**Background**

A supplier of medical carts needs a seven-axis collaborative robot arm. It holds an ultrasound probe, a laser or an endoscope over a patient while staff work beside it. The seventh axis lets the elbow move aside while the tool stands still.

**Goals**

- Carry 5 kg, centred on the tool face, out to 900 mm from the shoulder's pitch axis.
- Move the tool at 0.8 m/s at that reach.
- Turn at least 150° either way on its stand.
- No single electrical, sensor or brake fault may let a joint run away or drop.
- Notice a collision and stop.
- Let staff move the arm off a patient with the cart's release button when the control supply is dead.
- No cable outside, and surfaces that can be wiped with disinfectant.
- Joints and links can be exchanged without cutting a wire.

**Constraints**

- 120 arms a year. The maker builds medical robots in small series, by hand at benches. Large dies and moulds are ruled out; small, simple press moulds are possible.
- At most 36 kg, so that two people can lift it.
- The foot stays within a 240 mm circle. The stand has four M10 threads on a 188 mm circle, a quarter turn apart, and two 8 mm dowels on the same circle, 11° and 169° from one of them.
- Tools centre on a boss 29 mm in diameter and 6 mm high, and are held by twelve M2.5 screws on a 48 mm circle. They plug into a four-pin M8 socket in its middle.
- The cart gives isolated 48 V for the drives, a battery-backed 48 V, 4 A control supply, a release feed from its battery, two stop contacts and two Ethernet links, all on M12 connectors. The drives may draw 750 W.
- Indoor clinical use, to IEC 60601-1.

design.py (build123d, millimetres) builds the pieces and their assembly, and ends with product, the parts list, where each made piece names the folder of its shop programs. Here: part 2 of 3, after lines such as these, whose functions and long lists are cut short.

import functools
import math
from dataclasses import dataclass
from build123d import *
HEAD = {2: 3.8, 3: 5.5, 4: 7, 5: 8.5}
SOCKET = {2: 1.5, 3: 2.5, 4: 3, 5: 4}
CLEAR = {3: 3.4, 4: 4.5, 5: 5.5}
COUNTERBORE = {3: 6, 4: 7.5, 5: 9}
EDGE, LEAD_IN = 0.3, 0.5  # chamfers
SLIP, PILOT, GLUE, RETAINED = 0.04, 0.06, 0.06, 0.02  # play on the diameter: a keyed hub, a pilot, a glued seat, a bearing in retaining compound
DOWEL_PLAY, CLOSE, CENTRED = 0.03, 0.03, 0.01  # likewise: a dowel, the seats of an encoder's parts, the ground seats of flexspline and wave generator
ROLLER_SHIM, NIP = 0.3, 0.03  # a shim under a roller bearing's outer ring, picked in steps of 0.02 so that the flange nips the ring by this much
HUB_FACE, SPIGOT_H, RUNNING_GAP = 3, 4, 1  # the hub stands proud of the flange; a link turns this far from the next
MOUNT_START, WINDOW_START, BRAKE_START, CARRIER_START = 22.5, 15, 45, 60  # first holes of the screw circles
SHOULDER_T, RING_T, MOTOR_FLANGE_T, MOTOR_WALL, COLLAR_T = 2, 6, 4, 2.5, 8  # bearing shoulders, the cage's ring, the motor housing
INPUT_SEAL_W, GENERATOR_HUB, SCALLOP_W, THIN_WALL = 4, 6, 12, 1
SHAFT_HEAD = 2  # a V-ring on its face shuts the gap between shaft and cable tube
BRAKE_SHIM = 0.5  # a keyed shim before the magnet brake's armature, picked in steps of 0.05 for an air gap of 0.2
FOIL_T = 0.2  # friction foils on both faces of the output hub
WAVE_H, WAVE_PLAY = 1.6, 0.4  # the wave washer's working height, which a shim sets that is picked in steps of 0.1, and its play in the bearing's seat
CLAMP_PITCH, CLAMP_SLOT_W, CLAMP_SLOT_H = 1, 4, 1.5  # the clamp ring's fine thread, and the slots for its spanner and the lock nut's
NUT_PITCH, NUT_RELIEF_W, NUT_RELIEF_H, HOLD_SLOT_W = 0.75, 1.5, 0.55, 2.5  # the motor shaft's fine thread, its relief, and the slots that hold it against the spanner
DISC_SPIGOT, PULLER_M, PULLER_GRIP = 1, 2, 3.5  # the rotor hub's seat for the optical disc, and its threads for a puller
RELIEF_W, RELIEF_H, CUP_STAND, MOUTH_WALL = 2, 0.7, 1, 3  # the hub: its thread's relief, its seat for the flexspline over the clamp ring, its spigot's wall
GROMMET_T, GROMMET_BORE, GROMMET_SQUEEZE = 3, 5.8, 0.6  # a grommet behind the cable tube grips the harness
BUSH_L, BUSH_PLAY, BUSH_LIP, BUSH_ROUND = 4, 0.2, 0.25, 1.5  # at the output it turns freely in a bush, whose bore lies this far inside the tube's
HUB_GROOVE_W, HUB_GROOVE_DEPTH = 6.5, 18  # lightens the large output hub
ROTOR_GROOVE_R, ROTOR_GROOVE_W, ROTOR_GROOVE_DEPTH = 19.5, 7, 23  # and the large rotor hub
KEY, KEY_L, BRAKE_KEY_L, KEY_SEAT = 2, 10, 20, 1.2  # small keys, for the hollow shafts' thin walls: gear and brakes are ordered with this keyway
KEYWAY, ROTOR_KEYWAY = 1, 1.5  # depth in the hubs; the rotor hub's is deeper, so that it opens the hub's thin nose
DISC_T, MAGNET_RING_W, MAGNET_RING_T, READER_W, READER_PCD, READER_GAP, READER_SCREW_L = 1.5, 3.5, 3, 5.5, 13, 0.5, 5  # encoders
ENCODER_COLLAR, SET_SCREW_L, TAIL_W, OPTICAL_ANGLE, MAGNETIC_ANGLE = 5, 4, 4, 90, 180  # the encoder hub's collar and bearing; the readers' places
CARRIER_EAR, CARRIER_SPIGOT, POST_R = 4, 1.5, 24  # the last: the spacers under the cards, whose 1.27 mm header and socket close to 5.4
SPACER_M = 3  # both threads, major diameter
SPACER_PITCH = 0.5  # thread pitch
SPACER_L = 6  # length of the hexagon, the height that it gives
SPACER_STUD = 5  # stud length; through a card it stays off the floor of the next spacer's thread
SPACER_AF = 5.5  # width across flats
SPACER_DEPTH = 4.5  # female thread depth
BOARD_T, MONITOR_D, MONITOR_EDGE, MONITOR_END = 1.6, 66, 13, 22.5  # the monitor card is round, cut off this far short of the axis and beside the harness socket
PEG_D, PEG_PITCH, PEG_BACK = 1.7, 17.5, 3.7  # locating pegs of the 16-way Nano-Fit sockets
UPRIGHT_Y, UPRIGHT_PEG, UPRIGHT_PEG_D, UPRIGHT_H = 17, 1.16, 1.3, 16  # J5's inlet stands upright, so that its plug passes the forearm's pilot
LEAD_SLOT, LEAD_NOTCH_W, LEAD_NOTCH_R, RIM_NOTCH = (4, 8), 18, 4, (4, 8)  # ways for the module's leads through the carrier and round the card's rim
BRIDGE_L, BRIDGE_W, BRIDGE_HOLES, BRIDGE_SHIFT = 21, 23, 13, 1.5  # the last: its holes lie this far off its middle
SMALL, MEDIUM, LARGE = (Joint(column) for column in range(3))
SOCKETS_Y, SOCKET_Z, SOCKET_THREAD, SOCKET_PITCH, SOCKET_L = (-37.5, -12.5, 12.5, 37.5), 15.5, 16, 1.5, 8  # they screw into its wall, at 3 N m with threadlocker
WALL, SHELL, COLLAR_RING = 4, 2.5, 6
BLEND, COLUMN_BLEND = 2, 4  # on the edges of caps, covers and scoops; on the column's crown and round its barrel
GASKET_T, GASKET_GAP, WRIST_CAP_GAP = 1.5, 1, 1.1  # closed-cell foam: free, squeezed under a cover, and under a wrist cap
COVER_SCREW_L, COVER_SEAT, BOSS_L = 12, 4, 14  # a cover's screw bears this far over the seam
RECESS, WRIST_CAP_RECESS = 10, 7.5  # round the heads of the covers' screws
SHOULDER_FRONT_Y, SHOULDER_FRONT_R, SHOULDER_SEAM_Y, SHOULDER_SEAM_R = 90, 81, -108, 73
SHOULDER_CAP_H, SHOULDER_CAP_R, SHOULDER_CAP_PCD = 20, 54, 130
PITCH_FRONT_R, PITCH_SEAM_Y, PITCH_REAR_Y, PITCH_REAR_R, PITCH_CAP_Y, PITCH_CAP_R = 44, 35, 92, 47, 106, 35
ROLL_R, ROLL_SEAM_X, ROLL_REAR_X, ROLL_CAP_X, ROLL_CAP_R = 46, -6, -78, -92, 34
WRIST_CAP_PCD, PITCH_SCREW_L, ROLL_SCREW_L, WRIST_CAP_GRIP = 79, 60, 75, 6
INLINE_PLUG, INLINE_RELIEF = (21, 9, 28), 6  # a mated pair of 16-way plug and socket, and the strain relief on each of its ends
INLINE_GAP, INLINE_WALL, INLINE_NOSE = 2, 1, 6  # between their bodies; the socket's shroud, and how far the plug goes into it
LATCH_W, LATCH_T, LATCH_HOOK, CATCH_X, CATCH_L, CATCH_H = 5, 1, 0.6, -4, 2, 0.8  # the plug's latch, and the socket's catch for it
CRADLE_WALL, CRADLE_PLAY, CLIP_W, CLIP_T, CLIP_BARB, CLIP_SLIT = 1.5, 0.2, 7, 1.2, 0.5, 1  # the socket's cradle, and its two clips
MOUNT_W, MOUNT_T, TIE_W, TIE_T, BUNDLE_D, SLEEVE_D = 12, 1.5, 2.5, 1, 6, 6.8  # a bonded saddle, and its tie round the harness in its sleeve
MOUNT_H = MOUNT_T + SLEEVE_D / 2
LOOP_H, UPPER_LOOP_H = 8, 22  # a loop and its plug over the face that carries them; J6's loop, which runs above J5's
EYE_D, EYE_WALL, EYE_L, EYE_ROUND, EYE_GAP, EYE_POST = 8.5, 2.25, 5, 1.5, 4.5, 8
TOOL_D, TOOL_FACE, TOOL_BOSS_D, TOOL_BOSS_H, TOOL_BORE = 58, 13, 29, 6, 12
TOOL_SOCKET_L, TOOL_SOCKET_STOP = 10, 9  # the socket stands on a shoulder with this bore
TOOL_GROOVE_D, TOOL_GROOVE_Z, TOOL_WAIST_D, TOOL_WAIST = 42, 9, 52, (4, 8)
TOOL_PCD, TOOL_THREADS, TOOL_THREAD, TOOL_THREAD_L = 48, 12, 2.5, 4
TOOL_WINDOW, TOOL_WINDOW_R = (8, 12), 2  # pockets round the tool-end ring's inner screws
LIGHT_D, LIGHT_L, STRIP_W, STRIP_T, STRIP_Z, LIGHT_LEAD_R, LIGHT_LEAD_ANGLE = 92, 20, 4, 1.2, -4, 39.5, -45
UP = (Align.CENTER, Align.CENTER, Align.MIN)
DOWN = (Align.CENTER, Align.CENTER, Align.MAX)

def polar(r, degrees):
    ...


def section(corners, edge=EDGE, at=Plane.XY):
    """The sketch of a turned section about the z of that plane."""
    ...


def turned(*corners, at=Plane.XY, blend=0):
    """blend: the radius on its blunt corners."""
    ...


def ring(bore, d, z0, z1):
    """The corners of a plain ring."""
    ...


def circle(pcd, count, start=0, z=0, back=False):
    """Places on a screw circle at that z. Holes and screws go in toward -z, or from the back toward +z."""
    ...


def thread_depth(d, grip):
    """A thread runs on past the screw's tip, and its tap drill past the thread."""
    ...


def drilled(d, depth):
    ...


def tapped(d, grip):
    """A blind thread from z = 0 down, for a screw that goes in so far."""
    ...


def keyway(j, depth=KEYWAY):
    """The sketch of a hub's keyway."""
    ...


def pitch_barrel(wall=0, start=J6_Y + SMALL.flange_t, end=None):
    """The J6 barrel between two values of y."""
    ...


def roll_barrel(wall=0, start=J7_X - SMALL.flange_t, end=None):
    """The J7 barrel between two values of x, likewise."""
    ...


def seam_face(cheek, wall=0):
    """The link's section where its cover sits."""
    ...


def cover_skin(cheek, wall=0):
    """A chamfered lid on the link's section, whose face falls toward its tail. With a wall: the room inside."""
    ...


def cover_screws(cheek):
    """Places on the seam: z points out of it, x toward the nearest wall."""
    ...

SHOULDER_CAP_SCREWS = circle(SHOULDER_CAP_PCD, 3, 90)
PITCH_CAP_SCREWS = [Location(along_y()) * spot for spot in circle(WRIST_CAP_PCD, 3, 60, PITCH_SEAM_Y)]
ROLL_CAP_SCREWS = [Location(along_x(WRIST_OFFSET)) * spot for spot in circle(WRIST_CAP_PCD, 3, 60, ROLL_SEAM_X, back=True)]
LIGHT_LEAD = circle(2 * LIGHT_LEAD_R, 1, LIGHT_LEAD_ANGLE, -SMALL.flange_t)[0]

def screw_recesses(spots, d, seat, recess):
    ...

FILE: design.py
def lid(outside, inside, seam, spots, d):
    """A cover on its gasket: a post stands round each screw, and a stud on each post limits the squeeze."""
    with BuildPart() as cover:
        add(outside)
        add(inside.cut(*[spot * Solid.make_cylinder(RECESS / 2 + 2, 60, Plane.XY.offset(-1)) for spot in spots]), mode=Mode.SUBTRACT)
        split(bisect_by=seam.offset(GASKET_GAP), keep=Keep.TOP)
        with Locations(*spots):
            Cylinder(d, GASKET_GAP + 1, align=UP)
        screw_recesses(spots, d, COVER_SEAT, RECESS)
    return cover.part


def make_cover(cheek):
    return lid(cover_skin(cheek), cover_skin(cheek, SHELL), Plane(cover_screws(cheek)[0]), cover_screws(cheek), cheek.screw)


def make_shoulder_cap():
    r, crown, h = SHOULDER_SEAM_R, SHOULDER_CAP_R, SHOULDER_CAP_H
    outside = turned((0, 0), (r, 0), (r, 2), (crown, h), (0, h), blend=BLEND)
    inside = turned((0, 0), (r - WALL, 0), (r - WALL, 1.5), (crown - 1.2, h - SHELL), (0, h - SHELL))
    return lid(outside, inside, Plane.XY, SHOULDER_CAP_SCREWS, 4)


def gasket(outer, inner, spots, d):
    """It lies on the rim, with an eye round each stud"""
    with BuildPart() as sheet:
        with BuildSketch():
            add(outer)
            add(inner, mode=Mode.SUBTRACT)
            with Locations(*[spot * Pos(7, 0) for spot in spots]):
                SlotCenterToCenter(14, 2 * d + 4)
            add(outer, mode=Mode.INTERSECT)
            with Locations(*spots):
                Circle(d + 0.2, mode=Mode.SUBTRACT)
        extrude(amount=GASKET_T)
    return sheet.part


def seam_plane(cheek):
    return Plane((0, cheek.side * cheek.seam, 0), x_dir=(1, 0, 0), z_dir=(0, cheek.side, 0))


def make_cover_gasket(cheek):
    flat = seam_plane(cheek).location.inverse()
    return gasket(flat * seam_face(cheek), flat * seam_face(cheek, WALL), [flat * spot for spot in cover_screws(cheek)], cheek.screw)


def make_shoulder_cap_gasket():
    return gasket(Face(Wire.make_circle(SHOULDER_SEAM_R)), Face(Wire.make_circle(SHOULDER_SEAM_R - WALL)), SHOULDER_CAP_SCREWS, 4)


def pitch_seat(gap):
    """What the pitch cap keeps this far from, besides its seam: the J7 barrel and the roll cap."""
    return roll_barrel(-gap)


def roll_seat(gap):
    """Likewise for the roll cap: the J6 barrel. Past that barrel's seam the cap runs on under the pitch cap, as a land for it."""
    return pitch_barrel(-gap, end=PITCH_SEAM_Y + gap) + pitch_barrel(WALL + gap)


def wrist_cap(outside, inside, seat, spots, screw_l):
    """A deep cap, notched for the other barrel, with a tube round each of its long screws. The tubes limit the squeeze of its tape."""
    head, post = screw_l - WRIST_CAP_GRIP, WRIST_CAP_RECESS / 2 + 1.5
    tube = turned((0, 0), (4.2, 0), (4.2, head - 4), (post, head - 2), (post, 100), (0, 100))
    with BuildPart() as cap:
        add(outside)
        add(inside.cut(*[spot * tube for spot in spots]), mode=Mode.SUBTRACT)
        add(seat, mode=Mode.SUBTRACT)
        with Locations(*spots):
            Cylinder(2.8, head / 2, align=UP)
        screw_recesses(spots, 3, head, WRIST_CAP_RECESS)
    return cap.part


def make_pitch_cap():
    start = PITCH_SEAM_Y + WRIST_CAP_GAP
    return wrist_cap(pitch_barrel(0, start), pitch_barrel(SHELL, start), pitch_seat(WRIST_CAP_GAP), PITCH_CAP_SCREWS, PITCH_SCREW_L)


def make_roll_cap():
    start = ROLL_SEAM_X - WRIST_CAP_GAP
    return wrist_cap(roll_barrel(0, start), roll_barrel(SHELL, start), roll_seat(WRIST_CAP_GAP), ROLL_CAP_SCREWS, ROLL_SCREW_L)


def cap_tape(barrel, seam, way, seat):
    """Foam tape on the whole rim of a wrist cap, along its seam and round its notch"""
    with BuildPart() as tape:
        add(barrel(0.1, seam))
        add([barrel(SHELL, seam), seat(0)], mode=Mode.SUBTRACT)
        add(barrel(-1, seam + way * GASKET_T) - seat(GASKET_T), mode=Mode.SUBTRACT)
    return tape.part


def make_pitch_cap_gasket():
    return cap_tape(pitch_barrel, PITCH_SEAM_Y, 1, pitch_seat)


def make_roll_cap_gasket():
    return cap_tape(roll_barrel, ROLL_SEAM_X, -1, roll_seat)


# Tool end
def tool_ring_section():
    front, _, *rest = flange_section(SMALL)
    r = SMALL.flange_d / 2
    return [front, (r, 0, 1), (r, STRIP_Z, 0), (r - STRIP_T, STRIP_Z), (r - STRIP_T, STRIP_Z - STRIP_W), (r, STRIP_Z - STRIP_W, 0), *rest]


def tool_window_spots():
    return circle(SMALL.clamp_pcd + 2, 8)


def make_tool_ring():
    """The J7 flange, with a groove for the LED strip."""
    j = SMALL
    with BuildPart() as flange:
        revolve(section(tool_ring_section()), Axis.Z)
        with BuildSketch():
            with Locations(*tool_window_spots()):
                RectangleRounded(*TOOL_WINDOW, TOOL_WINDOW_R)
        extrude(amount=-j.sink, mode=Mode.SUBTRACT)
        with Locations(*circle(j.mount_pcd, 8, MOUNT_START), *circle(j.clamp_pcd, 8)):
            CounterBoreHole(CLEAR[j.screw] / 2, COUNTERBORE[j.screw] / 2, j.sink)
        with BuildSketch(Plane(LIGHT_LEAD)):  # the way for the strip's lead
            SlotCenterPoint((3, 0), (0, 0), 4)
        extrude(amount=STRIP_W, mode=Mode.SUBTRACT)
    return flange.part


def make_light_ring():
    bore, back = SMALL.flange_d / 2 + 0.1, -SMALL.flange_t
    with BuildPart() as diffuser:
        revolve(section([(bore, back), (LIGHT_D / 2, back), (LIGHT_D / 2, back + LIGHT_L, 1.2), (bore - 1.2, back + LIGHT_L), (bore - 1.2, 0.3), (bore, 0.3)]), Axis.Z)
    return diffuser.part


def tool_flange_section():
    j, r, top, (low, high) = SMALL, TOOL_D / 2, TOOL_FACE + TOOL_BOSS_H, TOOL_WAIST
    pilot, recess, floor, stop = j.spigot_d / 2, j.hub_d / 2 + 0.5, HUB_FACE + SPIGOT_H + 0.5, top - LEAD_IN - TOOL_SOCKET_L
    return [(TOOL_BORE / 2, top), (TOOL_BOSS_D / 2, top, LEAD_IN), (TOOL_BOSS_D / 2, TOOL_FACE), (r, TOOL_FACE, LEAD_IN), (r, high), (TOOL_WAIST_D / 2, high), (TOOL_WAIST_D / 2, low),
            (r, low), (r, RUNNING_GAP), (recess, RUNNING_GAP), (recess, HUB_FACE), (pilot, HUB_FACE, LEAD_IN), (pilot, floor),
            (TOOL_SOCKET_STOP / 2, floor), (TOOL_SOCKET_STOP / 2, stop), (TOOL_BORE / 2, stop)]


def make_tool_flange():
    with BuildPart() as flange:
        revolve(section(tool_flange_section()), Axis.Z)
        revolve(section(ring(TOOL_BOSS_D, TOOL_GROOVE_D, TOOL_GROOVE_Z, TOOL_FACE), 0), Axis.Z, mode=Mode.SUBTRACT)
        with Locations(*circle(SMALL.hub_pcd, 8, z=TOOL_GROOVE_Z)):
            Hole(CLEAR[3] / 2)
        with Locations(dowel_spot(SMALL, TOOL_GROOVE_Z)):
            Hole((SMALL.screw + DOWEL_PLAY) / 2)
        with Locations(*circle(TOOL_PCD, TOOL_THREADS, 15, TOOL_FACE)):
            add(tapped(TOOL_THREAD, TOOL_THREAD_L), mode=Mode.SUBTRACT)
    return flange.part


# Joint modules: the pieces that are made
def flange_section(j):
    seal_back = -j.seal_w - LEAD_IN
    return [(j.seal_od / 2, 0, LEAD_IN), (j.flange_d / 2, 0, LEAD_IN), (j.flange_d / 2, -j.flange_t), (j.roller_od / 2, -j.flange_t, LEAD_IN),
            (j.roller_od / 2, j.z_roller), (j.outer_land / 2, j.z_roller), (j.outer_land / 2, seal_back), (j.seal_od / 2, seal_back)]


def make_flange(j):
    with BuildPart() as flange:
        revolve(section(flange_section(j)), Axis.Z)
        with Locations(*circle(j.mount_pcd, 8, MOUNT_START), *circle(j.clamp_pcd, 8)):
            CounterBoreHole(CLEAR[j.screw] / 2, COUNTERBORE[j.screw] / 2, j.sink)
    return flange.part


def hub_section(j):
    """One piece from the link to the flexspline: spigot, seal track, bearing seat, thread, and the face and nose that carry the flexspline."""
    top, face, spigot, mouth, nose = HUB_FACE + SPIGOT_H, HUB_FACE - FOIL_T, (j.spigot_d - PILOT) / 2, j.mouth_d / 2, (j.nose_d - CENTRED) / 2
    r, relief, tube = j.roller_d / 2, j.z_hub_back + RELIEF_W / 2, (j.tube_d + GLUE) / 2
    return [(mouth, top, LEAD_IN), (spigot, top, LEAD_IN), (spigot, face), (j.hub_d / 2, face, LEAD_IN), (j.hub_d / 2, j.z_roller), (r, j.z_roller),
            (r, relief), (r - RELIEF_H, relief), (r - RELIEF_H, relief - RELIEF_W), (r, relief - RELIEF_W, 0), (r, j.z_clamp, LEAD_IN),
            (j.boss_d / 2, j.z_clamp), (j.boss_d / 2, j.z_hub_end), (nose, j.z_hub_end), (nose, j.z_nose), (tube, j.z_nose), (tube, j.z_tube),
            (j.tube_bore / 2, j.z_tube), (j.tube_bore / 2, j.z_hub_grommet), (j.grommet_d / 2, j.z_hub_grommet), (j.grommet_d / 2, j.mouth_z), (mouth, j.mouth_z)]


def dowel_spot(j, z=HUB_FACE - FOIL_T):
    return circle(j.hub_pcd, 1, MOUNT_START, z)[0]


def make_output_hub(j):
    with BuildPart() as hub:
        revolve(section(hub_section(j)), Axis.Z)
        with Locations(*circle(j.hub_pcd, 8, z=HUB_FACE - FOIL_T)):
            add(tapped(j.screw, j.hub_grip), mode=Mode.SUBTRACT)
        with Locations(dowel_spot(j)):
            add(drilled(j.screw + DOWEL_PLAY, j.dowel_l / 2 + 1), mode=Mode.SUBTRACT)
        with Locations(*circle(j.boss_pcd, j.boss_screws, z=j.z_hub_end, back=True)):
            add(tapped(j.screw, j.boss_grip), mode=Mode.SUBTRACT)
        if j is LARGE:
            groove = ring(j.boss_d, j.boss_d + 2 * HUB_GROOVE_W, j.z_clamp, j.z_clamp + HUB_GROOVE_DEPTH)
            revolve(section(groove, 0), Axis.Z, mode=Mode.SUBTRACT)
    return hub.part


def nut_section(d, od, front, back):
    return [(d / 2, front, LEAD_IN), (od / 2, front), (od / 2, back), (d / 2, back, LEAD_IN)]


def slotted_nut(d, od, front, back):
    with BuildPart() as nut:
        revolve(section(nut_section(d, od, front, back)), Axis.Z)
        with Locations(*circle(od, 4, z=back)):
            Box(2 * (od - d), CLAMP_SLOT_W, CLAMP_SLOT_H, align=UP, mode=Mode.SUBTRACT)
    return nut.part


def make_clamp_ring(j):
    """A ring nut that clamps the roller bearing's inner ring against the hub's shoulder, set with threadlocker"""
    return slotted_nut(j.roller_d, j.inner_land, j.z_hub_back, j.z_clamp)


def make_lock_nut(j):
    """It clamps rotor hub, inner rings, brake hubs and wave generator against the shaft's head: 5, 8 or 12 N m by size, with low-strength threadlocker"""
    return slotted_nut(j.shaft_d, j.nut_d, j.z_nut, j.z_shaft_end)


def make_grommet(j):
    with BuildPart() as grommet:
        with BuildSketch():
            Circle((j.grommet_d + GROMMET_SQUEEZE) / 2)
            Circle(GROMMET_BORE / 2, mode=Mode.SUBTRACT)
        extrude(amount=GROMMET_T)
    return grommet.part


def make_guide_bush(j):
    """It keeps the harness off the output hub's steel, and doesn't grip it"""
    with BuildPart() as bush:
        Cylinder((j.grommet_d - BUSH_PLAY) / 2, BUSH_L, align=UP)
        chamfer(bush.edges().sort_by(Axis.Z)[0], EDGE)
        Hole(j.tube_bore / 2 - BUSH_LIP)
        fillet(bush.edges().filter_by(GeomType.CIRCLE).group_by(SortBy.RADIUS)[0], BUSH_ROUND)
    return bush.part


def make_loop_guide(*heights):
    """An eye at each height, in which a slack loop turns and slides freely. The loop is squeezed in through the gap, which faces the inside of its bend"""
    eyes = [(0, height) for height in heights]
    with BuildPart() as guide:
        with BuildSketch(Plane.YZ):
            Rectangle(EYE_POST, heights[-1], align=(Align.CENTER, Align.MIN))
            with Locations(*eyes):
                Circle(EYE_D / 2 + EYE_WALL)
                Circle(EYE_D / 2, mode=Mode.SUBTRACT)
        extrude(amount=EYE_L / 2, both=True)
        fillet(guide.edges().filter_by(GeomType.CIRCLE).group_by(SortBy.RADIUS)[0], EYE_ROUND)
        with Locations(*[(0, *eye) for eye in eyes]):
            Box(EYE_L, EYE_D, EYE_GAP, align=(Align.CENTER, Align.MIN, Align.CENTER), mode=Mode.SUBTRACT)
        Box(MOUNT_W, MOUNT_W, MOUNT_T, align=UP)
    return guide.part


def make_plug_cradle():
    """Its rim takes the push and pull on an in-line socket, and two clips hold that down. The plug hangs free beside it, toward +x"""
    wide, high, long = INLINE_PLUG
    floor, side, top = LOOP_H - high / 2, wide / 2 + CRADLE_PLAY, LOOP_H + high / 2 + CRADLE_PLAY / 2
    middle, room, barb = -(long + INLINE_GAP) / 4, (long - INLINE_GAP) / 2 + 2 * CRADLE_PLAY, wide / 2 - CLIP_BARB
    with BuildPart() as cradle:
        with Locations((middle, 0)):
            Box(room + 2 * CRADLE_WALL, 2 * (side + CRADLE_WALL), LOOP_H, align=UP)
        with Locations((middle, 0, floor)):
            Box(room, 2 * side, high, align=UP, mode=Mode.SUBTRACT)
            Box(CLIP_W + 2 * CLIP_SLIT, 2 * wide, high, align=UP, mode=Mode.SUBTRACT)
        with Locations((-long / 2, 0, floor)):  # for the strain relief
            Box(room, 2 * side - INLINE_RELIEF, high, align=UP, mode=Mode.SUBTRACT)
        with Locations((0, 0, floor + INLINE_WALL - CRADLE_PLAY)):  # for the plug's nose
            Box(room, 2 * (side - INLINE_WALL) + CRADLE_PLAY, high, align=UP, mode=Mode.SUBTRACT)
        with BuildSketch(Plane.YZ.offset(middle)):
            Polygon((side, floor), (side + CLIP_T, floor), (side + CLIP_T, top + 2), (side + CRADLE_PLAY, top + 2), (barb, top + 0.5), (barb, top), (side, top), align=None)
            mirror(about=Plane.YZ)
        extrude(amount=CLIP_W / 2, both=True)
    return cradle.part


def tube_hub_section(j):
    bore, seat, journal = (j.tube_d + PILOT) / 2, (j.magnet_ring_bore - CLOSE) / 2, (j.tail_d - CENTRED) / 2
    front, back = j.z_set_screw + ENCODER_COLLAR / 2, j.z_set_screw - ENCODER_COLLAR / 2
    return [(bore, j.z_magnet_ring), (seat, j.z_magnet_ring), (seat, front), (seat + 2, front), (seat + 2, back), (journal, back), (journal, j.z_tail),
            (j.tube_bore / 2, j.z_tail), (j.tube_bore / 2, j.z_tube_end), (bore, j.z_tube_end)]


def set_screw_spot(j, r):
    return Pos(r, 0, j.z_set_screw) * Rot(0, 90, 0)


def make_tube_hub(j):
    """It carries the magnetic ring and runs in the tail bearing. It butts on the cable tube's end, and is held by a set screw at 0.15 N m, with threadlocker"""
    with BuildPart() as hub:
        revolve(section(tube_hub_section(j)), Axis.Z)
        with Locations(set_screw_spot(j, 0)):
            Cylinder(3 / 2, j.magnet_ring_d, align=UP, mode=Mode.SUBTRACT)
    return hub.part


def make_cable_tube(j):
    bore, r = j.tube_bore / 2, j.tube_d / 2
    with BuildPart() as tube:
        revolve(section([(bore, j.z_tube, LEAD_IN), (r, j.z_tube), (r, j.z_tube_end), (bore, j.z_tube_end, LEAD_IN)], 0), Axis.Z)
    return tube.part

def gear_housing_section(j):
    front, pilot, back = -j.flange_t, (j.pilot_d - PILOT) / 2, j.z_split + 0.25
    step, seat = j.z_spline + math.ceil(thread_depth(j.screw, j.spline_grip)[1]) + 2, j.z_hub_back - ROLLER_SHIM + NIP
    return [(j.roller_od / 2, front, LEAD_IN), (pilot, front), (pilot, front - j.lug_h, LEAD_IN), (j.gear_d / 2, front - j.lug_h), (j.gear_d / 2, back),
            (j.spline_od / 2, back, LEAD_IN), (j.spline_od / 2, j.z_spline), (j.cup_room_d / 2, j.z_spline), (j.cup_room_d / 2, step),
            (j.outer_land / 2, step), (j.outer_land / 2, seat), (j.roller_od / 2, seat)]


def scallop(j):
    """Radius, first and last angle of the arc along which the metal between two lugs is taken away."""
    r = j.gear_d / 2 + 0.3 + SCALLOP_W / 2
    half = math.degrees((j.lug_w + SCALLOP_W) / 2 / r)
    return r, half, 45 - half


def make_gear_housing(j):
    r, first, last = scallop(j)
    with BuildPart() as housing:
        revolve(section(gear_housing_section(j)), Axis.Z)
        with BuildSketch(Plane.XY.offset(-j.flange_t)):
            with PolarLocations(0, 8):
                SlotArc(Edge.make_circle(r, start_angle=first, end_angle=last), SCALLOP_W)
        extrude(amount=-j.lug_h - 1, mode=Mode.SUBTRACT)
        with Locations(*circle(j.clamp_pcd, 8, z=-j.flange_t)):
            add(tapped(j.screw, j.flange_grip), mode=Mode.SUBTRACT)
        with Locations(*circle(j.spline_pcd, 12, WINDOW_START, j.z_spline, back=True)):
            add(tapped(j.screw, j.spline_grip), mode=Mode.SUBTRACT)
    return housing.part


def cage_section(j):
    front, relief, shoulder, ring_front = j.z_split - 0.25, j.z_spline_back - 1, j.ball_od / 2 - 1.5, j.z_ring + RING_T
    return [(j.spline_od / 2, front, LEAD_IN), (j.gear_d / 2, front), (j.gear_d / 2, j.z_window), (j.cage_od / 2, j.z_window), (j.cage_od / 2, ring_front),
            (j.ring_d / 2, ring_front), (j.ring_d / 2, j.z_ring), (j.cage_id / 2, j.z_ring), (j.cage_id / 2, j.z_floor), (shoulder, j.z_floor),
            (shoulder, j.z_floor + SHOULDER_T), (j.ball_seat / 2, j.z_floor + SHOULDER_T), (j.ball_seat / 2, relief - INPUT_SEAL_W), (j.input_seal_od / 2, relief - INPUT_SEAL_W),
            (j.input_seal_od / 2, relief, LEAD_IN), (j.cup_room_d / 2, relief), (j.cup_room_d / 2, j.z_spline_back), (j.spline_od / 2, j.z_spline_back)]


def short_spline_screws(j):
    """Six of the circular spline's twelve screws lie under the cage, between its windows."""
    return circle(j.spline_pcd, 6, WINDOW_START + 30, j.z_spline_back, back=True)


def make_cage(j):
    with BuildPart() as cage:
        revolve(section(cage_section(j)), Axis.Z)
        with BuildSketch(Plane.XY.offset(j.z_window)):
            with PolarLocations(j.window_r, 6, WINDOW_START):
                Circle(j.window_d / 2)
        extrude(amount=j.z_ring + RING_T - j.z_window, mode=Mode.SUBTRACT)
        with Locations(*circle(j.spline_pcd, 6, WINDOW_START)):  # the spline's screws, and in line with them the way for their driver
            Hole(CLEAR[j.screw] / 2, -j.z_ring)
        with Locations(*short_spline_screws(j)):
            Cylinder(j.pocket_d / 2, j.pocket_depth, align=UP, mode=Mode.SUBTRACT)
        with Locations(*circle(j.ring_pcd, 3, z=j.z_ring + RING_T)):
            Cylinder(j.ring_screw / 2, RING_T, align=DOWN, mode=Mode.SUBTRACT)
        with Locations(*circle(j.brake_pcd, 3, BRAKE_START, j.z_floor, back=True)):  # blind, to keep the grease from the brake
            add(tapped(3, j.brake_grip), mode=Mode.SUBTRACT)
    return cage.part


def shaft_section(j):
    bore, r, relief, head = j.tube_d / 2 + 0.5, j.shaft_d / 2, j.z_thread + NUT_RELIEF_W, j.z_spline + SHAFT_HEAD
    return [(bore, head), (j.head_d / 2, head), (j.head_d / 2, j.z_spline), (r, j.z_spline), (r, relief), (r - NUT_RELIEF_H, relief), (r - NUT_RELIEF_H, j.z_thread),
            (r, j.z_thread, 0), (r, j.z_shaft_end, LEAD_IN), (bore, j.z_shaft_end)]


def key_spot(j, z):
    return Pos(j.shaft_d / 2 - KEY_SEAT, 0, z) * Rot(0, 90, 0)


def make_motor_shaft(j):
    with BuildPart() as shaft:
        revolve(section(shaft_section(j)), Axis.Z)
        for z, length in j.keys:
            with BuildSketch(Plane(key_spot(j, z))):
                SlotOverall(length, KEY)
            extrude(amount=KEY, mode=Mode.SUBTRACT)
        with Locations((0, 0, j.z_shaft_end)):
            Box(j.nut_d, HOLD_SLOT_W, CLAMP_SLOT_H, align=UP, mode=Mode.SUBTRACT)
    return shaft.part


def motor_housing_section(j):
    """The rear bearing's seat runs right through: its outer ring slides in it, pushed by a wave washer that stands on the magnet brake's back."""
    spigot, flange_back, collar = (j.cage_id - PILOT) / 2, j.z_ring - MOTOR_FLANGE_T, j.z_collar + COLLAR_T
    stator, windings = (j.stator_od + GLUE) / 2, j.stator_od / 2 - j.rim + 0.6
    return [(j.ball_seat / 2, j.z_wall), (spigot, j.z_wall, LEAD_IN), (spigot, j.z_ring), (j.ring_d / 2, j.z_ring), (j.ring_d / 2, flange_back), (j.motor_d / 2, flange_back),
            (j.motor_d / 2, collar), (j.ring_d / 2, collar), (j.ring_d / 2, j.z_collar), (stator, j.z_collar, LEAD_IN), (stator, j.z_stack), (windings, j.z_stack, 0),
            (windings, j.z_wall_back), (j.ball_seat / 2, j.z_wall_back, LEAD_IN)]


def make_motor_housing(j):
    with BuildPart() as housing:
        revolve(section(motor_housing_section(j)), Axis.Z)
        with Locations(*circle(2 * j.flat, 3, z=j.z_collar)):  # three flats let the driver and the brake leads past the collar
            Box(j.ring_d, j.ring_d, COLLAR_T, align=(Align.MIN, Align.CENTER, Align.MIN), mode=Mode.SUBTRACT)
        with Locations(*circle(j.ring_pcd, 3, z=j.z_ring)):
            Hole(CLEAR[j.ring_screw] / 2, MOTOR_FLANGE_T)
        with Locations(*circle(j.brake_pcd, 3, BRAKE_START, j.z_wall)):
            Hole(3 / 2, j.z_wall - j.z_wall_back)
        with Locations(*circle(j.ring_pcd, 3, CARRIER_START, j.z_collar)):
            Hole(3 / 2, COLLAR_T)
    return housing.part


def rotor_hub_section(j):
    bore, seat, spigot, rotor = (j.shaft_d + CLOSE) / 2, (j.rotor_bore - GLUE) / 2, (j.disc_bore - GLUE) / 2, j.z_stack + 2
    return [(bore, j.z_wall_back), (j.spacer_d / 2, j.z_wall_back, 0), (j.spacer_d / 2, rotor + 2), (seat + 1.5, rotor + 2), (seat + 1.5, rotor), (seat, rotor),
            (seat, j.z_disc), (spigot, j.z_disc), (spigot, j.z_nut), (bore, j.z_nut)]


def puller_spots(j):
    return circle((j.shaft_d + j.disc_bore) / 2, 2, 90, j.z_nut, back=True)


def make_rotor_hub(j):
    """It slides onto its key, and the lock nut clamps it, so that it can't shift in the key's play. It comes off cold, drawn out of the stator by two threads"""
    with BuildPart() as hub:
        revolve(section(rotor_hub_section(j)), Axis.Z)
        extrude(keyway(j, ROTOR_KEYWAY), amount=j.z_nut, dir=(0, 0, 1), mode=Mode.SUBTRACT)
        with Locations(*puller_spots(j)):
            add(tapped(PULLER_M, PULLER_GRIP), mode=Mode.SUBTRACT)
        if j is LARGE:
            groove = ring(2 * ROTOR_GROOVE_R - ROTOR_GROOVE_W, 2 * ROTOR_GROOVE_R + ROTOR_GROOVE_W, j.z_stack + 4, j.z_stack + 4 - ROTOR_GROOVE_DEPTH)
            revolve(section(groove, 0), Axis.Z, mode=Mode.SUBTRACT)
    return hub.part


def reader_spots(j):
    """The optical and the magnetic reader, on the carrier's plate."""
    return Rot(0, 0, OPTICAL_ANGLE) * Pos(j.optical_r, 0, j.z_plate), Rot(0, 0, MAGNETIC_ANGLE) * Pos(j.magnetic_r, 0, j.z_plate)


def reader_screws(j, z=BOARD_T):
    return [spot * Pos(0, side * READER_PCD / 2, z) for spot in reader_spots(j) for side in (-1, 1)]


def bridge_screws(j, out=BOARD_T):
    return [Pos(j.flat + out, side * BRIDGE_HOLES / 2, j.z_bridge) * Rot(0, 90, 0) for side in (-1, 1)]


def posts(z):
    """The four spacers under the inverter card; the last two go on to the monitor card."""
    return circle(2 * POST_R, 4, 45, z, back=True)


def card_sockets(j):
    """For the Hall board, the magnetic reader, the optical reader and the bridge board: where the lead passes the card's rim, and its socket on the card's open side."""
    corner = polar(j.card_d / 2 - RIM_NOTCH[0] / 2, 45)
    return ([(Vector(-j.notch_r - 1.5, 6.5 * side), Vector(-j.lead_r - 0.5, 9.2 * side)) for side in (1, -1)]
            + [(corner + polar(2.5, 45 + 90 * side), corner + polar(8.8, 45 + 120 * side)) for side in (1, -1)])


def carrier_section(j):
    spigot, mouth, front, ear = (j.stator_od + GLUE - CLOSE) / 2, j.stator_od / 2 - 1.5, j.z_collar + CARRIER_SPIGOT, j.z_collar - CARRIER_EAR
    seat, boss, relief, web = (j.tail_od + RETAINED) / 2, j.tail_od / 2 + 1, j.z_tail - 0.5, j.z_tail_grommet + GROMMET_T
    return [(mouth, front), (spigot, front), (spigot, j.z_collar), (j.ring_d / 2, j.z_collar), (j.ring_d / 2, ear), (j.motor_d / 2, ear), (j.motor_d / 2, j.z_tail),
            (boss + 1, j.z_tail, 0), (boss, j.z_tail - 1), (boss, j.z_tail_grommet), (j.grommet_d / 2, j.z_tail_grommet), (j.grommet_d / 2, web), (j.tube_bore / 2, web), (j.tube_bore / 2, relief),
            (seat - 1, relief), (seat - 1, j.z_tail, 0), (seat, j.z_tail), (seat, j.z_plate), (j.carrier_bore / 2, j.z_plate), (j.carrier_bore / 2, j.z_collar, 0), (mouth, j.z_collar)]


def make_carrier(j):
    """A cup piloted in the motor housing's bore, which holds the tail bearing, both readers and the cards."""
    with BuildPart() as carrier:
        revolve(section(carrier_section(j)), Axis.Z)
        with Locations(*circle(2 * j.flat, 3, z=j.z_collar)):
            Box(j.ring_d, j.ring_d, CARRIER_EAR, align=(Align.MIN, Align.CENTER, Align.MAX), mode=Mode.SUBTRACT)
        with Locations(*circle(j.ring_pcd, 3, CARRIER_START, j.z_collar)):
            Cylinder(CLEAR[3] / 2, CARRIER_EAR, align=DOWN, mode=Mode.SUBTRACT)
        with BuildSketch(Plane.XY.offset(j.z_tail)):  # for the motor's leads
            with Locations((3 - j.lead_r, 0)):
                RectangleRounded(j.motor_d, LEAD_NOTCH_W, LEAD_NOTCH_R, align=(Align.MAX, Align.CENTER))
        extrude(amount=j.z_collar - CARRIER_EAR - 0.5 - j.z_tail, mode=Mode.SUBTRACT)
        with BuildSketch(*[Plane(spot) for spot in reader_spots(j)]):  # for the readers' leads
            RectangleRounded(*LEAD_SLOT, 1.5)
        extrude(amount=-TAIL_W - 1, mode=Mode.SUBTRACT)
        with Locations(*posts(j.z_tail)):
            add(tapped(3, SPACER_STUD), mode=Mode.SUBTRACT)
        with Locations(*reader_screws(j, 0)):
            Cylinder(2 / 2, TAIL_W, align=DOWN, mode=Mode.SUBTRACT)
        with Locations(*bridge_screws(j, 0)):
            add(tapped(2, READER_SCREW_L - BOARD_T), mode=Mode.SUBTRACT)
    return carrier.part


def make_inverter_card(j, upright=False):
    """It lies face down on the module, so its y runs the other way."""
    with BuildPart() as card:
        with BuildSketch():
            Circle(j.card_d / 2)
            Circle(j.grommet_d / 2 - 0.5, mode=Mode.SUBTRACT)
            with Locations((-j.notch_r, 0)):
                RectangleRounded(j.card_d, LEAD_NOTCH_W - 2, 1, align=(Align.MAX, Align.CENTER), mode=Mode.SUBTRACT)
            with PolarLocations(j.card_d / 2, 1, -45):
                RectangleRounded(2 * RIM_NOTCH[0], RIM_NOTCH[1], 1, mode=Mode.SUBTRACT)
            with PolarLocations(POST_R, 4, 45):
                Circle(1.6, mode=Mode.SUBTRACT)
            with Locations((j.plug_x + PEG_BACK, 0)):
                with GridLocations(0, PEG_PITCH, 1, 2):
                    Circle(PEG_D / 2, mode=Mode.SUBTRACT)
            with Locations((0, -UPRIGHT_Y - UPRIGHT_PEG if upright else PEG_BACK - j.plug_y)):
                with GridLocations(PEG_PITCH, 0, 1 if upright else 2, 1):
                    Circle((UPRIGHT_PEG_D if upright else PEG_D) / 2, mode=Mode.SUBTRACT)
        extrude(amount=BOARD_T)
    return card.part


def make_monitor_card():
    with BuildPart() as card:
        with BuildSketch():
            Circle(MONITOR_D / 2)
            with Locations((MONITOR_END, MONITOR_EDGE)):
                Rectangle(MONITOR_D, MONITOR_D, align=(Align.MAX, Align.MIN), mode=Mode.INTERSECT)
            with Locations(polar(POST_R, 45), polar(POST_R, 135)):
                Circle(1.6, mode=Mode.SUBTRACT)
        extrude(amount=BOARD_T)
    return card.part


def make_bridge_board():
    with BuildPart() as board:
        with BuildSketch():
            RectangleRounded(BRIDGE_L, BRIDGE_W, 2)
            with Locations((BRIDGE_SHIFT, -BRIDGE_HOLES / 2), (BRIDGE_SHIFT, BRIDGE_HOLES / 2)):
                Circle(1.1, mode=Mode.SUBTRACT)
        extrude(amount=BOARD_T)
    return board.part


# Bought parts
@functools.cache
def make_screw(d, length):
    with BuildPart() as screw:
        revolve(section([(0, d), (HEAD[d] / 2, d, 0.08 * d), (HEAD[d] / 2, 0, 0), (d / 2, 0), (d / 2, -length, 0.12 * d), (0, -length)]), Axis.Z)
        with BuildSketch(Plane.XY.offset(d)):
            RegularPolygon(SOCKET[d] / 2, 6, major_radius=False)
        extrude(amount=-0.55 * d, mode=Mode.SUBTRACT)
    return screw.part


def make_set_screw():
    with BuildPart() as screw:
        revolve(section([(0, 0), (3 / 2, 0, 0), (3 / 2, -SET_SCREW_L, 0.36), (0, -SET_SCREW_L)]), Axis.Z)
        with BuildSketch():
            RegularPolygon(1.5 / 2, 6, major_radius=False)
        extrude(amount=-1.5, mode=Mode.SUBTRACT)
    return screw.part


def make_spacer_standoff():
    up, down = (Align.CENTER, Align.CENTER, Align.MIN), (Align.CENTER, Align.CENTER, Align.MAX)
    with BuildPart() as standoff:
        Cylinder(0.59 * SPACER_AF, SPACER_L, align=up)
        chamfer(standoff.edges().filter_by(GeomType.CIRCLE), 0.08 * SPACER_AF)  # turned ends, which cut the hexagon's corners
        with BuildSketch():
            RegularPolygon(SPACER_AF / 2, 6, major_radius=False, rotation=30)
        extrude(amount=SPACER_L, mode=Mode.INTERSECT)
        with Locations((0, 0, SPACER_L)):
            Cylinder(SPACER_M / 2, SPACER_DEPTH, align=down, mode=Mode.SUBTRACT)  # female thread, at its major diameter
        Cylinder(SPACER_M / 2 - 0.65 * SPACER_PITCH, 1.5 * SPACER_PITCH, align=down)  # undercut
        with Locations((0, 0, -1.5 * SPACER_PITCH)):
            Cylinder(SPACER_M / 2, SPACER_STUD - 1.5 * SPACER_PITCH, align=down)  # stud
        chamfer(standoff.edges().group_by(Axis.Z)[0], 0.6 * SPACER_PITCH)
    return standoff.part


def make_foil(bore, d, holes, screw):
    with BuildPart() as foil:
        with BuildSketch():
            Circle(d / 2)
            Circle(bore / 2 + 0.15, mode=Mode.SUBTRACT)
            with Locations(*holes):
                Circle(CLEAR[screw] / 2, mode=Mode.SUBTRACT)
        extrude(amount=FOIL_T)
    return foil.part


def make_ring(bore, d, z0, z1, edge=EDGE):
    """A bearing's ring, a bush, a dowel, a spacer, an encoder's disc."""
    with BuildPart() as part:
        revolve(section(ring(bore, d, z0, z1), edge), Axis.Z)
    return part.part


def make_ball_ring(d, od, w, outer):
    race, h = d / 2 + 0.16 * (od - d) + 0.2 * outer, 0.15 * (od - d)
    with BuildPart() as part:
        add(make_ring(2 * race, od, 0, w) if outer else make_ring(d, 2 * race, 0, w))
        revolve(section([(race, w / 2 - h), (race + h, w / 2), (race, w / 2 + h)], 0), Axis.Z, mode=Mode.SUBTRACT if outer else Mode.ADD)
    return part.part


def make_roller_ring(j, outer):
    p, h, w = j.roller_pcd / 2, 0.707 * j.roller, j.roller_w
    seat, race, root = (j.roller_od / 2, p + 0.25, p + 0.25) if outer else (j.roller_d / 2, p - 0.25, p)
    track = [(race, w / 2 - h), (root, w / 2 - h), (root + h, w / 2), (root, w / 2 + h), (race, w / 2 + h)][outer:5 - outer]
    with BuildPart() as part:
        revolve(section([(seat, 0, 0.05 * w), (race, 0), *track, (race, w), (seat, w, 0.05 * w)], 0), Axis.Z)
        if outer:  # its seam
            revolve(section(ring(j.roller_od - 0.8, j.roller_od + 0.8, 0.48 * w, 0.52 * w), 0), Axis.Z, mode=Mode.SUBTRACT)
    return part.part


def make_seal(d, od, w):
    """Its air side lies on z = 0, its lip points to -z."""
    r, h = d / 2, (od - d) / 2
    shape = [(0.93, 0), (1, 0.1), (1, 0.9), (0.93, 1), (0.72, 1), (0.72, 0.28), (0.35, 0.28), (0.42, 0.7), (0.3, 0.95), (0, 0.72), (0.2, 0.28), (0.22, 0)]
    with BuildPart() as seal:
        revolve(section([(r + a * h, -b * w) for a, b in shape], 0), Axis.Z)
    return seal.part


def make_v_ring(j):
    """It is stretched onto the cable tube, and its lip presses on z = 0."""
    bore, shape = 0.96 * j.tube_d / 2, [(0, 0.4), (0.3, 0.4), (0.8, -0.11), (1, -0.11), (1, 0.2), (0.6, 0.5), (1, 0.5), (0.85, 1), (0, 1)]
    with BuildPart() as seal:
        revolve(section([(bore + a * j.v_ring_h, b * j.v_ring_w) for a, b in shape], 0), Axis.Z)
    return seal.part


def make_circular_spline(j):
    with BuildPart() as spline:
        revolve(section(ring(1.002 * j.pitch_d, j.spline_od, j.z_spline, j.z_spline_back), LEAD_IN), Axis.Z)
        with Locations(*circle(j.spline_pcd, 12, WINDOW_START, j.z_spline)):
            Hole(CLEAR[j.screw] / 2)
    return spline.part


def make_flexspline(j):
    r, t, boss, top = 0.4965 * j.pitch_d, 0.015 * j.pitch_d, j.boss_d / 2, j.z_cup - 0.5
    with BuildPart() as cup:
        revolve(section([(j.nose_d / 2, j.z_cup), (boss, j.z_cup), (boss, top), (r - 2, top), (r, top - 2), (r, j.z_spline_back), (r - t, j.z_spline_back),
                         (r - t, top - 2 - t / 2), (r - 2 - t / 2, top - t), (boss, top - t), (boss, j.z_boss), (j.nose_d / 2, j.z_boss, EDGE)], 0), Axis.Z)
        with Locations(*circle(j.boss_pcd, j.boss_screws, z=j.z_cup)):
            Hole(CLEAR[j.screw] / 2)
    return cup.part


def make_wave_generator(j):
    bore, r, balls, back, end = (j.shaft_d + CENTRED) / 2, 0.475 * j.pitch_d, 0.41 * j.pitch_d, j.z_spline_back + 0.3, j.z_front_ball
    with BuildPart() as plug:
        revolve(section([(bore, j.z_spline), (r, j.z_spline), (r, back), (j.input_seal_d / 2, back), (j.input_seal_d / 2, end + 0.5), (j.spacer_d / 2, end + 0.5),
                         (j.spacer_d / 2, end, 0), (bore, end, 0)]), Axis.Z)
        for z in (j.z_spline, back):  # the gap between the races of its thin bearing
            revolve(section(ring(1.86 * balls, 2.14 * balls, z - 2, z + 2), 0), Axis.Z, mode=Mode.SUBTRACT)
        extrude(keyway(j), amount=end, dir=(0, 0, 1), mode=Mode.SUBTRACT)
    return plug.part


def make_key(length):
    with BuildPart() as key:
        with BuildSketch():
            SlotOverall(length, KEY)
        extrude(amount=KEY)
    return key.part


def make_wave_washer(j):
    """Three waves, at their working height. The lower crests stand on z = 0."""
    wave = (WAVE_H - j.wave_t) / 2
    rim = lambda d: Edge.make_spline([polar(d / 2, angle) + Vector(0, 0, wave + wave * math.cos(math.radians(3 * angle))) for angle in range(0, 360, 10)], periodic=True)
    with BuildPart() as washer:
        extrude(Face.make_surface_from_curves(rim(j.wave_bore), rim(j.ball_od - WAVE_PLAY)), amount=j.wave_t, dir=(0, 0, 1))
    return washer.part


def make_spring_brake(j):
    """Friction plate, three sleeves, armature and coil body."""
    bore, back = j.shaft_d + 7, j.z_floor - j.spring_l
    with BuildPart() as brake:
        revolve(section(ring(bore, j.brake_d, j.z_floor, j.z_floor - 2), LEAD_IN), Axis.Z)
        revolve(section(ring(bore, j.brake_d, j.z_floor - 4.4, j.z_floor - 7)), Axis.Z)
        revolve(section(ring(bore, j.brake_d, j.z_floor - 7.2, back), LEAD_IN), Axis.Z)
        with Locations(*circle(j.brake_pcd, 3, BRAKE_START, back, back=True)):
            Cylinder(2.75, j.spring_l, align=DOWN)
            CounterBoreHole(CLEAR[3] / 2, COUNTERBORE[3] / 2, 3)
    return brake.part


def make_spring_brake_disc(j):
    bore, hub, nose, front, disc = (j.shaft_d + SLIP) / 2, j.brake_hub_d / 2, j.spacer_d / 2, j.z_floor + SHOULDER_T, j.z_floor - 2.1
    with BuildPart() as rotor:
        revolve(section([(bore, front), (nose, front), (nose, j.z_floor - 0.5), (hub, j.z_floor - 0.5), (hub, disc), (j.brake_pcd / 2 - 3.5, disc),
                         (j.brake_pcd / 2 - 3.5, disc - 2.2), (hub, disc - 2.2), (hub, j.z_brake_hub), (bore, j.z_brake_hub)], 0), Axis.Z)
        extrude(keyway(j), amount=j.z_magnet, dir=(0, 0, 1), mode=Mode.SUBTRACT)
    return rotor.part


def make_brake_shim(j):
    """It sets the magnet brake's air gap, which is gauged through the cage's windows"""
    with BuildPart() as shim:
        with BuildSketch():
            Circle(j.brake_hub_d / 2)
            Circle((j.shaft_d + SLIP) / 2, mode=Mode.SUBTRACT)
            add(keyway(j), mode=Mode.SUBTRACT)
        extrude(amount=BRAKE_SHIM)
    return shim.part


def make_magnet_brake(j):
    """Coil pot on a flange: it draws the armature on while current flows."""
    bore, pot, flange = j.shaft_d / 2 + 2.5, j.brake_pcd / 2 - 3.2, j.brake_d / 2 - 1
    with BuildPart() as brake:
        revolve(section([(bore, j.z_magnet - 3.2), (pot, j.z_magnet - 3.2), (pot, j.z_wall + 2), (flange, j.z_wall + 2), (flange, j.z_wall), (bore, j.z_wall)]), Axis.Z)
        with Locations(*circle(j.brake_pcd, 3, BRAKE_START, j.z_wall)):
            Hole(CLEAR[3] / 2)
    return brake.part


def make_magnet_brake_armature(j):
    bore, hub, r = (j.shaft_d + SLIP) / 2, j.shaft_d / 2 + 2, j.brake_pcd / 2 - 3.2
    with BuildPart() as armature:
        revolve(section([(bore, j.z_magnet), (r, j.z_magnet), (r, j.z_magnet - 3), (hub, j.z_magnet - 3), (hub, j.z_wall + 0.5), (j.spacer_d / 2, j.z_wall + 0.5),
                         (j.spacer_d / 2, j.z_ring), (bore, j.z_ring)], 0), Axis.Z)
        extrude(keyway(j), amount=j.z_ring, dir=(0, 0, 1), mode=Mode.SUBTRACT)
    return armature.part


def make_stator(j):
    with BuildPart() as stack:
        revolve(section(ring(j.gap_d, j.stator_od, j.z_stack, j.z_stack - j.stack), 0.2), Axis.Z)
        with Locations(*circle(j.gap_d, 18, z=j.z_stack)):
            Box(2.4, 1.2, j.stack, align=DOWN, mode=Mode.SUBTRACT)
    return stack.part


def make_windings(j):
    tall, outer, inner = (j.motor_l - j.stack) / 2, j.stator_od - 2 * j.rim, j.gap_d + 2.6
    with BuildPart() as windings:
        for z, way in ((j.z_stack, 1), (j.z_stack - j.stack, -1)):
            revolve(section([(inner / 2, z, 0), (outer / 2, z, 0), (outer / 2, z + way * tall), (inner / 2, z + way * tall)], 0.3 * tall), Axis.Z)
            with Locations(*circle((outer + inner) / 2, 18, z=z + way * tall)):
                Box(outer - inner, 1, 1.5 * tall, mode=Mode.SUBTRACT)
    return windings.part


def make_rotor(j):
    outer = j.gap_d - 1.2
    with BuildPart() as rotor:
        revolve(section(ring(j.rotor_bore, outer, j.z_stack + 2, j.z_disc)), Axis.Z)
        with Locations(*circle(outer, 20, z=j.z_disc)):  # between the magnets
            Box((outer - j.rotor_bore) / 2, 0.5, j.stack + 4, align=UP, mode=Mode.SUBTRACT)
    return rotor.part


def make_reader(height):
    with BuildPart() as reader:
        Box(READER_W, READER_PCD + 5, BOARD_T, align=UP)
        Box(READER_W, 6, height, align=UP)
        with GridLocations(0, READER_PCD, 1, 2):
            Hole(1.1)
    return reader.part


def make_panel_socket(male, pins):
    """An M12 socket or inlet for front mounting, to IEC 61076-2, with its leads potted in: its hexagon lies on the wall, at z = 0."""
    with BuildPart() as socket:
        with BuildSketch():
            RegularPolygon(19 / 2, 6, major_radius=False)
        extrude(amount=3)
        mouth = [(6, 3), (6, 14), (4.3, 14), (4.3, 5), (0, 5)] if male else [(7.5, 3), (7.5, 13), (6, 13), (6, 4), (4.2, 4), (4.2, 12.5), (0, 12.5)]
        revolve(section([(0, -SOCKET_L), (SOCKET_THREAD / 2, -SOCKET_L), (SOCKET_THREAD / 2, 3, 0), *mouth]), Axis.Z)
        with Locations(*circle(5.5, pins, 45, 5)):
            Cylinder(0.4, 7.5, align=UP, mode=Mode.ADD if male else Mode.SUBTRACT)
    return socket.part


def make_tool_socket():
    """A flush four-pin socket; its face lies on z = 0."""
    with BuildPart() as socket:
        revolve(section([(0, -4), (4, -4), (4, 0), ((TOOL_BORE - GLUE) / 2, 0), ((TOOL_BORE - GLUE) / 2, -TOOL_SOCKET_L), (0, -TOOL_SOCKET_L)]), Axis.Z)
        with Locations(*circle(3.4, 4, z=-4)):
            Hole(0.5, 4)
    return socket.part


def inline_body(side):
    """One half of an in-line pair, with its strain relief, toward +x or -x. The harness runs on the x axis."""
    wide, high, long = INLINE_PLUG
    with BuildPart(mode=Mode.PRIVATE) as body:
        with BuildSketch(Plane.YZ.offset(side * INLINE_GAP / 2)):
            Rectangle(wide, high)
        extrude(amount=side * (long - INLINE_GAP) / 2)
        with BuildSketch(Plane.YZ.offset(side * long / 2)):
            RectangleRounded(wide - INLINE_RELIEF, high - 1, 3)
        extrude(amount=side * INLINE_RELIEF)
    return body.part


def make_inline_socket():
    wide, high, _ = INLINE_PLUG
    with BuildPart() as socket:
        add(inline_body(-1))
        with BuildSketch(Plane.YZ.offset(-INLINE_GAP / 2)):
            Rectangle(wide - 2 * INLINE_WALL + 0.1, high - 2 * INLINE_WALL + 0.1)
        extrude(amount=-INLINE_NOSE, mode=Mode.SUBTRACT)
        with BuildSketch(Plane.XZ):
            Polygon((CATCH_X, high / 2), (CATCH_X + CATCH_L, high / 2), (CATCH_X, high / 2 + CATCH_H), align=None)
        extrude(amount=LATCH_W / 2, both=True)
    return socket.part


def make_inline_plug():
    """A thumb on the tail of its latch frees it."""
    wide, high, long = INLINE_PLUG
    under, hook, root = high / 2 + CATCH_H + 0.2, high / 2 + CATCH_H - LATCH_HOOK, long / 4
    with BuildPart() as plug:
        add(inline_body(1))
        with BuildSketch(Plane.YZ.offset(INLINE_GAP / 2)):
            Rectangle(wide - 2 * INLINE_WALL, high - 2 * INLINE_WALL)
        extrude(amount=-INLINE_GAP - INLINE_NOSE)
        with BuildSketch(Plane.XZ):
            Polygon((root, high / 2), (root + LATCH_T, high / 2), (root + LATCH_T, under), (long / 2, under), (long / 2, under + LATCH_T), (CATCH_X - CATCH_L, under + LATCH_T),
                    (CATCH_X - CATCH_L, under), (CATCH_X - LATCH_T, hook), (CATCH_X, hook), (CATCH_X, under), (root, under), align=None)
        extrude(amount=LATCH_W / 2, both=True)
    return plug.part


def make_tie_mount():
    """It lies on z = 0, and the harness runs along x."""
    with BuildPart() as mount:
        Box(MOUNT_W, MOUNT_W, MOUNT_T, align=UP)
        with BuildSketch(Plane.YZ.shift_origin((0, 0, MOUNT_H))):
            Circle(SLEEVE_D / 2 + TIE_T)
        extrude(amount=TIE_W / 2, both=True)
        with Locations((0, 0, MOUNT_H + 0.1)):
            Cylinder(SLEEVE_D / 2, TIE_W, rotation=(0, 90, 0), mode=Mode.SUBTRACT)
    return mount.part


def make_led_strip():
    d = SMALL.flange_d - 2 * STRIP_T
    with BuildPart() as strip:
        revolve(section(ring(d, d + 0.8, STRIP_Z - 0.2, STRIP_Z - STRIP_W + 0.2), 0), Axis.Z)
        with Locations(*circle(d + 1.2, 24, z=STRIP_Z - STRIP_W / 2)):
            Box(0.8, 2.8, 2.8)
    return strip.part


# The pieces: shape, and what the shop or the buyer needs to know
ALUMINIUM, CAST, NYLON = "aluminium 6061-T6", "aluminium A356", "PA12"
WHITE, BLUE, TEAL = "#eceeee paint", "#22408f anodised aluminium", "#4fc4b0 anodised aluminium"
STEEL, WHITE_SILICONE = "bright steel", "#eceeee silicone"


def made(shape, material, finish, **more):
    return shape, {"material": material, "finish": finish, **more}


def bought(shape, name, material=None, finish=None, grams=None, **more):
    return shape, {"bought": name, **({"material": material, "finish": finish, "grams": grams} if material else {}), **more}


def cap_screw(d, length):  # class 12.9, with medium threadlocker
    return bought(make_screw(d, length), f"ISO4762 M{d}x{length}")


def ball_bearing(name, d, od, w, *grams):
    """Its outer and its inner ring; with their grams if it isn't a stock size."""
    return [bought(make_ball_ring(d, od, w, not k), name, *(("bearing steel", "ground steel", grams[k]) if grams else ())) for k in (0, 1)]


def thread(male, d, pitch, z0, z1):
    return {"male": male, "d": d, "pitch": pitch, "from": [0, 0, z0], "to": [0, 0, z1]}

def joint_pieces(j):
    roller = f"crossed roller bearing {j.roller_d} x {j.roller_od} x {j.roller_w}, split outer ring, {j.roller_kn} kN"
    reducer = f"strain wave reducer, high-torque hollow-shaft cup component set {j.gear}, {j.ratio} to 1, {j.gear_nm} N m, bore {j.shaft_d}, keyway {KEY}"
    motor = f"frameless servo motor kit {j.stator_od} x {j.stack}, bore {j.rotor_bore}, {j.motor_nm} N m, 48 V, with a ring board of Hall sensors and a 10k thermistor in its winding"
    spring = f"spring-applied brake {j.spring_nm} N m, 48 V, holds off at 24 V, bore {j.shaft_d}, keyway {KEY}, {j.brake_d} x {j.spring_l}"
    magnet = f"electromagnetic brake, current-applied, {j.magnet_nm} N m, 48 V, bore {j.shaft_d}, keyway {KEY}, {j.brake_d - 2} x {j.magnet_l}"
    optical = f"reflective optical encoder disc and reader {j.disc_d}, bore {j.disc_bore}, 16384 steps, 5 V"
    magnetic = f"magnetic encoder ring and reader {j.magnet_ring_d}, bore {j.magnet_ring_bore}, absolute 19 bit, 5 V"
    wave = f"wave spring washer for bearing {j.ball}, {j.ball_od - WAVE_PLAY:g} x {j.wave_bore} x {j.wave_t}, {j.wave_n} N, free height {j.wave_free}"
    balls = ball_bearing(f"BEARING {j.ball}", j.shaft_d, j.ball_od, j.ball_w)
    tail = ball_bearing(f"thin section ball bearing {j.tail}, {j.tail_d} x {j.tail_od} x {TAIL_W}, shielded", j.tail_d, j.tail_od, TAIL_W, *j.tail_g)
    foil = lambda what, bore, d, holes: bought(make_foil(bore, d, holes, j.screw), f"diamond-coated friction shim for {what}, {bore} x {d} x {FOIL_T}", "spring steel", "nickel", round((d * d - bore * bore) / 900, 1))
    pieces = {
        "Flange": made(make_flange(j), ALUMINIUM, BLUE),
        "Output hub": made(make_output_hub(j), "alloy steel 42CrMo4", "ground steel", threads=[thread(True, j.roller_d, CLAMP_PITCH, j.z_hub_back - RELIEF_W / 2, j.z_clamp)]),
        "Clamp ring": made(make_clamp_ring(j), "alloy steel 42CrMo4", STEEL, threads=[thread(False, j.roller_d, CLAMP_PITCH, j.z_hub_back, j.z_clamp)]),
        "Tube hub": made(make_tube_hub(j), "aluminium 7075-T6", "aluminium"),
        "Cable tube": made(make_cable_tube(j), ALUMINIUM, "#d9942b anodised aluminium"),
        "Grommet": made(make_grommet(j), "silicone", "grey silicone"),
        "Guide bush": made(make_guide_bush(j), NYLON, "white plastic"),
        "Gear housing": made(make_gear_housing(j), ALUMINIUM, TEAL),
        "Cage": made(make_cage(j), ALUMINIUM, TEAL),
        "Motor shaft": made(make_motor_shaft(j), "alloy steel 42CrMo4", "ground steel", threads=[thread(True, j.shaft_d, NUT_PITCH, j.z_thread, j.z_shaft_end)]),
        "Lock nut": made(make_lock_nut(j), "alloy steel 42CrMo4", STEEL, threads=[thread(False, j.shaft_d, NUT_PITCH, j.z_nut, j.z_shaft_end)]),
        "Motor housing": made(make_motor_housing(j), ALUMINIUM, TEAL),
        "Rotor hub": made(make_rotor_hub(j), ALUMINIUM, "aluminium"),
        "Carrier": made(make_carrier(j), ALUMINIUM, "#2553c9 anodised aluminium" if j is SMALL else "#e8dc2e anodised aluminium"),
        "Inverter card": made(make_inverter_card(j), "FR4", "green"),
        "Roller bearing outer ring": bought(make_roller_ring(j, True), roller, "bearing steel", "ground steel", j.roller_g[0]),
        "Roller bearing inner ring": bought(make_roller_ring(j, False), roller, "bearing steel", "ground steel", j.roller_g[1]),
        "Circular spline": bought(make_circular_spline(j), reducer, "cast iron", "grey steel", j.gear_g[0]),
        "Flexspline": bought(make_flexspline(j), reducer, "alloy steel", STEEL, j.gear_g[1]),
        "Wave generator": bought(make_wave_generator(j), reducer, "bearing steel", STEEL, j.gear_g[2]),
        "Output seal": bought(make_seal(j.hub_d, j.seal_od, j.seal_w), f"rotary shaft seal {j.hub_d} x {j.seal_od} x {j.seal_w}, type A, fkm", "rubber", "black rubber", j.seal_g),
        "Input seal": bought(make_seal(j.input_seal_d, j.input_seal_od, INPUT_SEAL_W), f"rotary shaft seal {j.input_seal_d} x {j.input_seal_od} x {INPUT_SEAL_W}, type A, fkm", "rubber", "black rubber", 3),
        "V-ring": bought(make_v_ring(j), f"V-ring seal VA {j.tube_d}, fkm", "rubber", "black rubber", round(j.tube_d * j.v_ring_h * j.v_ring_w / 225, 2)),
        "Friction foil": foil(f"the boss of a size {j.gear} flexspline", j.nose_d, j.boss_d, circle(j.boss_pcd, j.boss_screws)),
        "Hub foil": foil("an output flange", j.spigot_d, j.hub_d, [*circle(j.hub_pcd, 8), dowel_spot(j, 0)]),
        "Roller shim": bought(make_ring(j.outer_land, j.roller_od - 0.2, j.z_hub_back - ROLLER_SHIM + NIP, j.z_hub_back, 0), f"precision shim ring {j.outer_land} x {j.roller_od} x {ROLLER_SHIM}", "spring steel", STEEL, round(j.roller_od / 40, 1)),
        "Shim": bought(make_ring(j.wave_bore, j.ball_od - 0.2, j.z_shim, j.z_wall, 0), f"precision shim ring {j.wave_bore} x {j.ball_od} x {SHOULDER_T - WAVE_H:g}", "spring steel", STEEL, round(j.ball_od ** 2 / 1350, 1)),
        "Ball bearing outer ring": balls[0],
        "Ball bearing inner ring": balls[1],
        "Tail bearing outer ring": tail[0],
        "Tail bearing inner ring": tail[1],
        "Wave washer": bought(make_wave_washer(j), wave, "spring steel", STEEL, j.wave_g, flexible=True),
        "Spring brake": bought(make_spring_brake(j), spring, "mild steel S235", "zinc steel", j.spring_g[0]),
        "Spring brake disc": bought(make_spring_brake_disc(j), spring, "steel hub with linings", "dark grey steel", j.spring_g[1]),
        "Brake shim": bought(make_brake_shim(j), f"keyed precision shim ring {j.shaft_d} x {j.brake_hub_d} x {BRAKE_SHIM}, keyway {KEY}", "spring steel", STEEL, round(j.brake_hub_d / 31, 1)),
        "Magnet brake": bought(make_magnet_brake(j), magnet, "mild steel S235", "blackened steel", j.magnet_g[0]),
        "Magnet brake armature": bought(make_magnet_brake_armature(j), magnet, "mild steel S235", "dark grey steel", j.magnet_g[1]),
        "Stator": bought(make_stator(j), motor, "laminated silicon steel", "steel", j.motor_g[0]),
        "Windings": bought(make_windings(j), motor, "copper, potted", "copper", j.motor_g[1]),
        "Rotor": bought(make_rotor(j), motor, "steel ring with neodymium magnets", "nickel", j.motor_g[2]),
        "Hall board": bought(make_ring(j.gap_d + 0.8, j.stator_od - 4.5, j.z_motor_back, j.z_motor_back - 1.2, 0), motor, "glass-epoxy board", "green", j.motor_g[3]),
        "Optical disc": bought(make_ring(j.disc_bore, j.disc_d, j.z_disc, j.z_disc_back), optical, "aluminium", "polished aluminium", round(j.disc_d ** 2 / 600)),
        "Optical reader": bought(make_reader(j.z_disc_back - 1 - j.z_plate), optical, "PBT", "black plastic", 1),
        "Magnetic ring": bought(make_ring(j.magnet_ring_bore, j.magnet_ring_d, j.z_magnet_ring, j.z_magnet_ring - MAGNET_RING_W), magnetic, "steel with a ferrite rim", "black steel", round(j.magnet_ring_d / 5)),
        "Magnetic reader": bought(make_reader(j.z_magnet_ring - j.z_plate), magnetic, "PBT", "black plastic", 1),
        "Dowel": bought(make_ring(0, j.screw, 0, j.dowel_l), f"ISO2338 {j.screw}x{j.dowel_l}"),
        "Joint screw": cap_screw(j.screw, j.screw_l),
        "Boss screw": cap_screw(j.screw, j.boss_screw_l),
        "Spline screw": cap_screw(j.screw, j.spline_screw_l),
        "Short spline screw": cap_screw(j.screw, j.short_screw_l),
        "Spring brake screw": cap_screw(3, j.spring_screw_l),
        "Ring screw": cap_screw(j.ring_screw, MOTOR_FLANGE_T + RING_T),
    }
    return {f"{name} {j.tag}": piece for name, piece in pieces.items()}
